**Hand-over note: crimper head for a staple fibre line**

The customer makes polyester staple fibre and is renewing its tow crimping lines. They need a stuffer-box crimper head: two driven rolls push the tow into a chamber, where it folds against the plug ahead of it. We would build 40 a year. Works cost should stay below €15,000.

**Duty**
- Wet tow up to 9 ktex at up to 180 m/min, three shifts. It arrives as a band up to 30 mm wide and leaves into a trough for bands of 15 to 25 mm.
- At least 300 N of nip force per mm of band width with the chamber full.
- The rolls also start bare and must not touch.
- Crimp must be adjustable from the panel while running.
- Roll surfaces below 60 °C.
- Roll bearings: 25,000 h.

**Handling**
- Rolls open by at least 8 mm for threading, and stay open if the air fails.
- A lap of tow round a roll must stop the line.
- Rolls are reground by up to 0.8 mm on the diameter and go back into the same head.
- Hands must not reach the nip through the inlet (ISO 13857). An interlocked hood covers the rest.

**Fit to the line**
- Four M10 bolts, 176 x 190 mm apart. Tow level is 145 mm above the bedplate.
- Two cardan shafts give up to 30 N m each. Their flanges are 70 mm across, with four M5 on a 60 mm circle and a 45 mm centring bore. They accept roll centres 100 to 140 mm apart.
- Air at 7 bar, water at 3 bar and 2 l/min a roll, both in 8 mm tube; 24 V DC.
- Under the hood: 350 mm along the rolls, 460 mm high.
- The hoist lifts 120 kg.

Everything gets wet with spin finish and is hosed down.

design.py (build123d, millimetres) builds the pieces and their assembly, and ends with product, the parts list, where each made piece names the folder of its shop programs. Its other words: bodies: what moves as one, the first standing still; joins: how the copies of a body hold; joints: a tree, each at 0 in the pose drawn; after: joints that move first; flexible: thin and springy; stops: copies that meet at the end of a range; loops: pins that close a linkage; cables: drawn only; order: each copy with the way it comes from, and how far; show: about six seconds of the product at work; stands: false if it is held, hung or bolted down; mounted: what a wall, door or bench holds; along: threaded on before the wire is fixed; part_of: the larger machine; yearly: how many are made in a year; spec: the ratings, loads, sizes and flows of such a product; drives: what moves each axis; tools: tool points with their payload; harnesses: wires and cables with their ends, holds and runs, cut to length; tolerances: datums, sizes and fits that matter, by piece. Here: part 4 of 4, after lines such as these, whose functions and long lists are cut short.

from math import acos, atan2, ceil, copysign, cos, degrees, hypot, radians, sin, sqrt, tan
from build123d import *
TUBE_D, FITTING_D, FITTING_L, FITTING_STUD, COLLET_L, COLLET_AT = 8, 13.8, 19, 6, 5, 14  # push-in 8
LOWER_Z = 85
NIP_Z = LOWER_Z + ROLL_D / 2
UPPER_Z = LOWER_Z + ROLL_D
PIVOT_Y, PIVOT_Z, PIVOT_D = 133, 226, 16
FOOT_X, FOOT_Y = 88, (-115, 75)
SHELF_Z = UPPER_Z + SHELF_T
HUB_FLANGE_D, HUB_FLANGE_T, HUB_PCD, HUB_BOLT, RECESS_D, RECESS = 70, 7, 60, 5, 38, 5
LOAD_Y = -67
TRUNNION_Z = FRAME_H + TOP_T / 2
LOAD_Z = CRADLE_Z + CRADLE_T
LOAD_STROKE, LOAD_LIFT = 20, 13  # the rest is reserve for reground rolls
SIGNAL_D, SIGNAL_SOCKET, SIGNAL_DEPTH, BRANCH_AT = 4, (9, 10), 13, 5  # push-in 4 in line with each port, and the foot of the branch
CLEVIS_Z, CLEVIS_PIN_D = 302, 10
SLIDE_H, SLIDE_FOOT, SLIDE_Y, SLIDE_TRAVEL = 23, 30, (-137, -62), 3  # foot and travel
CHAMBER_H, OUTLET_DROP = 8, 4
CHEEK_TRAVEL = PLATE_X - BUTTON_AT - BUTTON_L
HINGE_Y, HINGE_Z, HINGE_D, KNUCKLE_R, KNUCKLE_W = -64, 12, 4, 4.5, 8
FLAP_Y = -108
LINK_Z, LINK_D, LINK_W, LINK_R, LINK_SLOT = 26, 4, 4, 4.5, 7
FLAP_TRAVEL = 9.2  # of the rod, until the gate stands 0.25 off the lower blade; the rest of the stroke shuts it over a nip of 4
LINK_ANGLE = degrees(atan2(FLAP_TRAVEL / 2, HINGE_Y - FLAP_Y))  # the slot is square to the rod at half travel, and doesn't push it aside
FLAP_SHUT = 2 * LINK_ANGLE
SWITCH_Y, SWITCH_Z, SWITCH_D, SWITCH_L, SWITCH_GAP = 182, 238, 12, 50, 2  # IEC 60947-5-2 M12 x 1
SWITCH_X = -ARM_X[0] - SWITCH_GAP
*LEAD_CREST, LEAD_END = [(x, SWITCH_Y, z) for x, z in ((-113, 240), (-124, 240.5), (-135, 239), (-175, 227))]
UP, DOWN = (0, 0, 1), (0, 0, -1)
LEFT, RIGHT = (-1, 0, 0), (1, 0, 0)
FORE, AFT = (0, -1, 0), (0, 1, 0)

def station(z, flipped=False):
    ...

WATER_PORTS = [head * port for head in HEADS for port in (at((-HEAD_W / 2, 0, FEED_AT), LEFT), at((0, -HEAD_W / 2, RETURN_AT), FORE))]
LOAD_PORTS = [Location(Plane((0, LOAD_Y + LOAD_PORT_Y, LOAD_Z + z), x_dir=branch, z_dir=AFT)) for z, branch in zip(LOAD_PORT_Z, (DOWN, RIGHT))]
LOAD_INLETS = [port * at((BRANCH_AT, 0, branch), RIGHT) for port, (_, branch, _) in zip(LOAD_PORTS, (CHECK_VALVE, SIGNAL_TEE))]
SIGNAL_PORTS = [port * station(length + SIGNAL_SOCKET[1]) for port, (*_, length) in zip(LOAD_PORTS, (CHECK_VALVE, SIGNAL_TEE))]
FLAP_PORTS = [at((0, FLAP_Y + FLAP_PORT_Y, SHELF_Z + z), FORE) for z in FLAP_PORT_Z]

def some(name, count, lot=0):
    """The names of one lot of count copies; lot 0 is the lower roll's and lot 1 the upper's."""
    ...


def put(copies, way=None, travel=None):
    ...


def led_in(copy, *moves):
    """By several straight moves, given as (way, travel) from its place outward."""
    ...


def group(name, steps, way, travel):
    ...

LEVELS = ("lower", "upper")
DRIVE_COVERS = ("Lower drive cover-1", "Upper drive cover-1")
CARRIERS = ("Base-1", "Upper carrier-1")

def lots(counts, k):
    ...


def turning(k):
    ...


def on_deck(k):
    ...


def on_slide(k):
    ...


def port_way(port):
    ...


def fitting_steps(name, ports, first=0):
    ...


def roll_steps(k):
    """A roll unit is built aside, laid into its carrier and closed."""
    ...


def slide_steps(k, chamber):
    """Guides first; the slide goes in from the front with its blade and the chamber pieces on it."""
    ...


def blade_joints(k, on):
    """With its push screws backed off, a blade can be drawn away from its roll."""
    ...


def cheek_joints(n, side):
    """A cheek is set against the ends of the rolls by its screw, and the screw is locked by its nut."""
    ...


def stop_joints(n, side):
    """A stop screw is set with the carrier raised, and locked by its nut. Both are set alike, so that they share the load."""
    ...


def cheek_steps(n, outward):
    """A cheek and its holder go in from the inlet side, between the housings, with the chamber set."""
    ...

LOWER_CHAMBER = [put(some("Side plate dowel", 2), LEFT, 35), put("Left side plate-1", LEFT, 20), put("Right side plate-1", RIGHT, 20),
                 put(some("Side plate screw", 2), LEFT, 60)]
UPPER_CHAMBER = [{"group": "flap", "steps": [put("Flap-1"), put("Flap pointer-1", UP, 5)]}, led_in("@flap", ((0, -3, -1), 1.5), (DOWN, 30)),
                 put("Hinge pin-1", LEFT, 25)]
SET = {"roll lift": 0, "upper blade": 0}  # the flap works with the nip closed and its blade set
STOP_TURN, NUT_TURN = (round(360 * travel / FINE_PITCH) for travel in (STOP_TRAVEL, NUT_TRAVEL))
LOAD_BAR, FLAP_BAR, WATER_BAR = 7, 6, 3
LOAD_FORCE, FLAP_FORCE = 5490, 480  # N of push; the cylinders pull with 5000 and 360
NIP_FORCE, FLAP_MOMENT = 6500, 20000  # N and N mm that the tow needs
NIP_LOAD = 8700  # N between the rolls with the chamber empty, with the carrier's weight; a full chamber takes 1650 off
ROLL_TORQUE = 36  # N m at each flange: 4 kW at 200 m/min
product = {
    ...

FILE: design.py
    "bodies": {
        "frame": ["Base-1"],
        "lower roll": turning(0),
        "carrier": ["Upper carrier-1", *on_deck(1), *lots({
            "Pivot bush": 2, "Pivot nipple": 2, "Stop pin": 2, "Stop pin screw": 2, "Eye bolt": 1, "Eye nut": 1, "Flap cylinder": 1,
            "Flap cylinder screw": 4, "Flap fitting": 2, "Flap fitting collet": 2, "Switch flag": 1, "Flag screw": 2}, 0)],
        "upper roll": turning(1),
        "cradle": lots({"Cradle": 1, "Trunnion bush": 2, "Load cylinder": 1, "Load cylinder screw": 4, "Load restrictor": 2,
                        "Check valve": 1, "Check valve collet": 1, "Load fitting": 1, "Load fitting collet": 1}, 0),
        "load rod": ["Load cylinder rod-1", "Rod nut-1", "Clevis-1", "Clevis pin-1", "Clevis clip-1"],
        "flap": ["Flap-1", "Hinge pin-1", "Flap pointer-1"],
        "flap rod": ["Flap cylinder rod-1", "Push rod-1", "Link pin-1", "Link clip-1"],
        "lower blade": on_slide(0) + lots({"Left side plate": 1, "Right side plate": 1, "Side plate screw": 2, "Side plate dowel": 2,
                                           "Cheek holder": 2, "Holder screw": 4}, 0),
        **{f"cheek {n}": [f"Cheek plate-{n}", f"Cheek button-{n}"] for n in (1, 2)},
        **{f"cheek {name} {n}": [f"Cheek {name}-{n}"] for n in (1, 2) for name in ("screw", "nut")},
        "upper blade": on_slide(1),
        **{screw.lower(): [screw] for screw in some("Push screw", 4)},
        **{f"stop {name} {n}": [f"Stop {name}-{n}"] for n in (1, 2) for name in ("screw", "nut")},
    },
    # Hub screws, hub set screws, pivot screws, trunnion screws and the push rod also have thread locker
    # Lip seals are drawn at the size of their bores, without the oversize that holds them
    "joins": [
        *[[f"Roll tyre-{n}", f"Roll shaft-{n}", "press"] for n in (1, 2)],  # shrunk on at 240 C, against the collar
        *[[copy, f"Roll shaft-{k + 1}", "press"] for k in (0, 1) for copy in lots({"Seal sleeve": 1, "Siphon bush": 1, "V-ring": 2}, k)],
        *[["Pivot pin-1", stand, "clamp"] for stand in some("Pivot stand", 2)],
        *[[f"Pivot bush-{n}", "Upper carrier-1", "press"] for n in (1, 2)],
        *[[f"Trunnion bush-{n}", "Cradle-1", "press"] for n in (1, 2)],
        *[[f"Hub seal-{n}", DRIVE_COVERS[n - 1], "press"] for n in (1, 2)],
        *[[f"Grease seal-{n}", f"End cover-{n}", "press"] for n in (1, 2)],
        *[[f"Water seal-{n}", f"Water head-{n}", "press"] for n in (1, 2)],
        *[[f"Seal circlip-{n}", f"Water head-{n}", "snap"] for n in (1, 2)],  # closed with pliers and let spring into its groove
        *[[f"Siphon tube-{n}", f"Water head-{n}", "solder"] for n in (1, 2)],
        *[[f"Cheek plate-{n}", f"Cheek button-{n}", "glue"] for n in (1, 2)],
        *[[pin, CARRIERS[k], "press"] for k in (0, 1) for pin in lots({"Cap dowel": 4, "Guide dowel": 4}, k)],
        *[[pin, f"Blade slide-{k + 1}", "press"] for k in (0, 1) for pin in some("Blade dowel", 2, k)],
        *[[pin, "Base-1", "press"] for pin in lots({"Stand dowel": 4, "Inlet block dowel": 2}, 0)],
        *[[pin, "Inlet block-1", "press"] for pin in some("Inlet guide dowel", 4)],
        *[[pin, "Lower blade-1", "press"] for pin in some("Side plate dowel", 2)],
        ["Top dowel-1", "Left frame-1", "press"], ["Top dowel-2", "Right frame-1", "press"],
        ["Hinge pin-1", "Flap-1", "press"], ["Flap pointer-1", "Flap-1", "glue"],
    ],
    # Caps and inlet guides are screwed on, reamed for their dowels together with the piece under them, and marked for their places
    "tolerances": {"together": [["Bearing cap", "Base"], ["Bearing cap", "Upper carrier"], ["Inlet guide", "Inlet block"]]},
    "joints": [
        {"name": "lower roll", "type": "hinge", "on": "frame", "moves": "lower roll", "at": (0, 0, LOWER_Z), "axis": RIGHT},
        {"name": "carrier", "type": "hinge", "on": "frame", "moves": "carrier", "at": (0, PIVOT_Y, PIVOT_Z), "axis": LEFT},
        {"name": "upper roll", "type": "hinge", "on": "carrier", "moves": "upper roll", "at": (0, 0, UPPER_Z), "axis": LEFT},
        {"name": "cradle", "type": "hinge", "on": "frame", "moves": "cradle", "at": (0, LOAD_Y, TRUNNION_Z), "axis": RIGHT},
        # With the stop screw lowered the roll sinks past 0, until it lies on the other one
        {"name": "roll lift", "type": "slide", "on": "cradle", "moves": "load rod", "at": (0, LOAD_Y, LOAD_Z), "axis": UP, "range": [0, LOAD_LIFT]},
        *blade_joints(0, "frame"),
        *blade_joints(1, "carrier"),
        *cheek_joints(1, -1),
        *cheek_joints(2, 1),
        *stop_joints(1, -1),
        *stop_joints(2, 1),
        {"name": "flap", "type": "hinge", "on": "upper blade", "moves": "flap", "at": (0, HINGE_Y, NIP_Z + HINGE_Z), "axis": RIGHT},
        {"name": "flap stroke", "type": "slide", "on": "carrier", "moves": "flap rod", "at": (0, FLAP_Y, SHELF_Z), "axis": DOWN, "range": [0, FLAP_TRAVEL],
         "after": SET},
    ],
    "loops": [
        {"between": ["load rod", "carrier"], "at": (0, LOAD_Y, CLEVIS_Z), "axis": RIGHT},
        {"between": ["flap", "flap rod"], "type": "slot", "at": (0, FLAP_Y, NIP_Z + LINK_Z), "axis": RIGHT,
         "along": (0, cos(radians(LINK_ANGLE)), -sin(radians(LINK_ANGLE)))},
    ],
    "stops": [
        *[{"joint": f"{level} blade", "at": SLIDE_TRAVEL, "between": [f"Blade slide-{k + 1}", f"Adjusting bracket-{k + 1}"]} for k, level in enumerate(LEVELS)],
        *[{"joint": f"nip gap {n}", "at": -NUT_TURN, "between": [f"Stop nut-{n}", "Base-1"]} for n in (1, 2)],
        *[{"joint": f"nip gap {n}", "at": STOP_TURN, "between": [f"Stop screw-{n}", f"Stop pin-{n}"]} for n in (1, 2)],
        *[{"joint": "roll lift", "at": 0, "between": [f"Stop pin-{n}", f"Stop screw-{n}"]} for n in (1, 2)],
        {"joint": "roll lift", "at": LOAD_LIFT, "between": ["Load cylinder rod-1", "Load cylinder-1"]},
        {"joint": "flap stroke", "at": 0, "between": ["Flap cylinder rod-1", "Flap cylinder-1"]},
        {"joint": "flap stroke", "at": FLAP_TRAVEL, "between": ["Flap-1", "Right side plate-1"]},
        *[{"joint": f"cheek {n}", "at": end, "between": pair} for n in (1, 2)
          for end, pair in ((0, [f"Cheek plate-{n}", "Roll tyre-1"]), (CHEEK_TRAVEL, [f"Cheek button-{n}", f"Cheek holder-{n}"]))],
    ],
    # The rolls are turned through their flanges by the line's gearbox and cardan shafts, under the line's hood
    # The check valve holds the raised roll in place of a brake, and the line's throttles set the flap's speed
    "drives": [
        {"joint": "roll lift", "by": ["Load cylinder-1", "Load cylinder rod-1"], "rated": LOAD_FORCE, "peak": LOAD_FORCE, "speed": 50, "brake": False},
        {"joint": "flap stroke", "by": ["Flap cylinder-1", "Flap cylinder rod-1"], "rated": FLAP_FORCE, "peak": FLAP_FORCE, "speed": 50, "brake": False},
    ],
    "tools": [{"on": "Upper blade-1", "at": (0, -22, NIP_Z + CHAMBER_H / 2), "payload_kg": 0.1}],
    "stands": False,
    "mounted": ["Base-1"],
    "order": [
        put("Base-1"),
        put(some("Stand dowel", 4), UP, 15), put(some("Pivot stand", 2), UP, 15), put(some("Stand screw", 4), DOWN, 80),
        *roll_steps(0),
        *slide_steps(0, LOWER_CHAMBER),
        *[step for n in (1, 2) for step in group(f"gap stop {n}", [put(f"Stop screw-{n}"), put(f"Stop nut-{n}", DOWN, 45)], UP, 35)],
        put(some("Inlet block dowel", 2), UP, 10), put("Inlet block-1", UP, 20), put(some("Inlet guide dowel", 4), UP, 10),
        put("Nip guard-1", UP, 20), put(some("Inlet guide", 2), UP, 20), put("Nip guard-2", UP, 20), put(some("Inlet screw", 4), UP, 85),
        *group("carrier", [
            put("Upper carrier-1"), put("Pivot bush-1", LEFT, 25), put("Pivot bush-2", RIGHT, 25), put(some("Pivot nipple", 2), UP, 10),
            put("Switch flag-1", AFT, 70), put(some("Flag screw", 2), RIGHT, 15),
            *roll_steps(1),
            *slide_steps(1, UPPER_CHAMBER),
            *group("flap cylinder", [put(["Flap cylinder-1", "Flap cylinder rod-1"]), put("Push rod-1", DOWN, 15),
                                     *fitting_steps("Flap fitting", FLAP_PORTS)], UP, 65),
            put(some("Flap cylinder screw", 4), UP, 55), put("Link pin-1", LEFT, 20), led_in("Link clip-1", (FORE, 5.7), (RIGHT, 20)),
            put(some("Stop pin", 2), DOWN, 20), put(some("Stop pin screw", 2), UP, 65),
            *group("eye bolt", [put("Eye bolt-1"), put("Eye nut-1", DOWN, 35)], UP, 25),
        ], UP, 100),
        put(some("Pivot shim", 2), AFT, 30), put("Pivot pin-1", LEFT, 210), put("Pivot washer-1", LEFT, 10), put("Pivot washer-2", RIGHT, 10),
        put("Pivot screw-1", LEFT, 25), put("Pivot screw-2", RIGHT, 25), put(some("Clamp screw", 2), UP, 30),
        *group("left frame", [put("Left frame-1"), put("Switch bracket-1", RIGHT, 10), put(some("Switch bracket screw", 2), RIGHT, 15),
                              put("Lap switch-1", RIGHT, 20), put("Switch nut-1", LEFT, 20), put("Switch nut-2", RIGHT, 45)], LEFT, 90),
        put("Right frame-1", RIGHT, 90), put(some("Post sleeve", 4, 1), AFT, 30), put(some("Post screw", 4, 1), AFT, 40),
        put(some("Post spacer", 2), LEFT, 20), put(some("Post spacer", 2, 1), RIGHT, 20),
        put(some("Post sleeve", 4), FORE, 30), put(some("Post screw", 4), FORE, 40),
        put(some("Top dowel", 2), UP, 15),
        *group("top plate", [
            put("Top plate-1"),
            *group("load cylinder", [
                put("Cradle-1"), put("Trunnion bush-1", LEFT, 15), put("Trunnion bush-2", RIGHT, 15),
                put(["Load cylinder-1", "Load cylinder rod-1"], UP, 75), put(some("Load cylinder screw", 4), UP, 80),
                put(some("Load restrictor", 2), AFT, 20), *fitting_steps("Check valve", LOAD_PORTS[:1]), *fitting_steps("Load fitting", LOAD_PORTS[1:]),
                put("Rod nut-1", DOWN, 25), put("Clevis-1", DOWN, 20)], UP, 100),
            put("Trunnion screw-1", LEFT, 45), put("Trunnion screw-2", RIGHT, 45)], UP, 90),
        put(some("Top screw", 8), UP, 35), put("Clevis pin-1", LEFT, 35), put("Clevis clip-1", FORE, 20),
        *cheek_steps(1, LEFT), *cheek_steps(2, RIGHT),
    ],
    "show": [
        {"move": {"roll lift": LOAD_LIFT}, "seconds": 0.8},
        {"move": {"roll lift": 0}, "seconds": 0.8},
        {"move": {"lower roll": 360, "upper roll": 360, **SET, "flap stroke": FLAP_TRAVEL}, "seconds": 1.2, "steady": True},
        {"move": {"lower roll": 1080, "upper roll": 1080, **SET, "flap stroke": 4}, "seconds": 2.4, "steady": True},
        {"move": {"lower roll": 1440, "upper roll": 1440, **SET, "flap stroke": 0}, "seconds": 1.2, "steady": True},
    ],

    # Supplies, all from the line:
    #   24 V DC, 200 mA from its controller feeds the lap switch by the orange lead; the black core goes to the input that stops the drive
    #   air from two regulators and 5/2 valves, to the push-in fittings of the load cylinder (7 bar) and of the flap cylinder (6 bar);
    #     lifting air passes the check valve, and loading air opens it through the pilot tube, so that the loaded roll floats
    #   cooling water, 3 bar, 2 l/min a roll, to the push-in fittings of the two water heads
    "harnesses": [{
        "name": "Lap switch lead",  # 2 m long as sold; only its start is drawn
        "ends": {"switch": {"on": "Lap switch-1", "by": "lead", "at": (SWITCH_X - SWITCH_L, SWITCH_Y, SWITCH_Z), "out": LEFT},
                 "line": {"by": "open", "at": LEAD_END, "out": (1, 0, 0.3)}},
        "runs": [{"via": ["switch", 85.5, *LEAD_CREST, "line"], "dressed": True}],
        "cables": [{"kind": "3x0.34 orange PUR cable", "d": 5.5, "from": "switch", "to": "line",
                    "cores": [["+24V", "1", "1", "brown", 0.2], ["0V", "3", "3", "blue", 0.02], ["ROLL DOWN", "4", "4", "black", 0.2]]}],
    }, {
        "name": "Check valve pilot tube",
        "ends": {end: {"on": copy, "by": "fitting", "at": port.position, "out": AFT}
                 for end, copy, port in zip(("valve", "tee"), ("Check valve-1", "Load fitting-1"), SIGNAL_PORTS)},
        "runs": [["tee", 76, "valve"]],
        "cables": [{"kind": "PU hose 4x2.5", "d": SIGNAL_D, "from": "tee", "to": "valve"}],
    }],
    "spec": {
        "grams": 100000,
        "size": [317, 364, 412],
        "volts": 24,
        "mates": [
            *[[hub, f"PCD {HUB_PCD}"] for hub in some("Drive hub", 2)],
            *[[f"{name} collet-{n + 1}", f"push-in {TUBE_D}", (port * station(FITTING_L + COLLET_L)).position, port_way(port)]
              for name, ports in (("Check valve", LOAD_INLETS[:1]), ("Load fitting", LOAD_INLETS[1:]), ("Flap fitting", FLAP_PORTS),
                                  ("Water fitting", WATER_PORTS)) for n, port in enumerate(ports)],
            ["Base-1", f"holes {2 * FOOT_X}"],  # four M10 on 176 x 190, hexagon bolts in front and cap screws behind
        ],
        "work": [
            {"drive": "roll lift", "by": "fluid", "out": "carrier", "travel": 3.8, "newtons": NIP_FORCE * PIVOT_Y, "rated": LOAD_FORCE},
            {"drive": "flap stroke", "by": "fluid", "out": "flap", "travel": round(FLAP_SHUT, 1), "newtons": FLAP_MOMENT, "rated": FLAP_FORCE},
        ],
        "loads": [
            {"on": "Roll tyre-1", "newtons": NIP_LOAD, "way": DOWN, "at": (0, 0, NIP_Z)},
            {"on": "Roll tyre-2", "newtons": NIP_LOAD, "way": UP, "at": (0, 0, NIP_Z)},
            {"on": "Cradle-1", "newtons": LOAD_FORCE, "way": UP},
            {"joint": "flap stroke", "newtons": FLAP_FORCE},
            *[{"joint": f"{level} roll", "newton_metres": ROLL_TORQUE} for level in LEVELS],
            *[{"in": head, "bar": WATER_BAR} for head in some("Water head", 2)],
            {"in": "Load cylinder-1", "bar": LOAD_BAR},
            {"in": "Flap cylinder-1", "bar": FLAP_BAR},
        ],
        "flows": [{"of": "water", "bar": WATER_BAR, "bore": 2, "in": (feed * Pos(0, 0, 3)).position, "out": (back * Pos(0, 0, 3)).position}
                  for feed, back in (WATER_PORTS[:2], WATER_PORTS[2:])],
    },
}
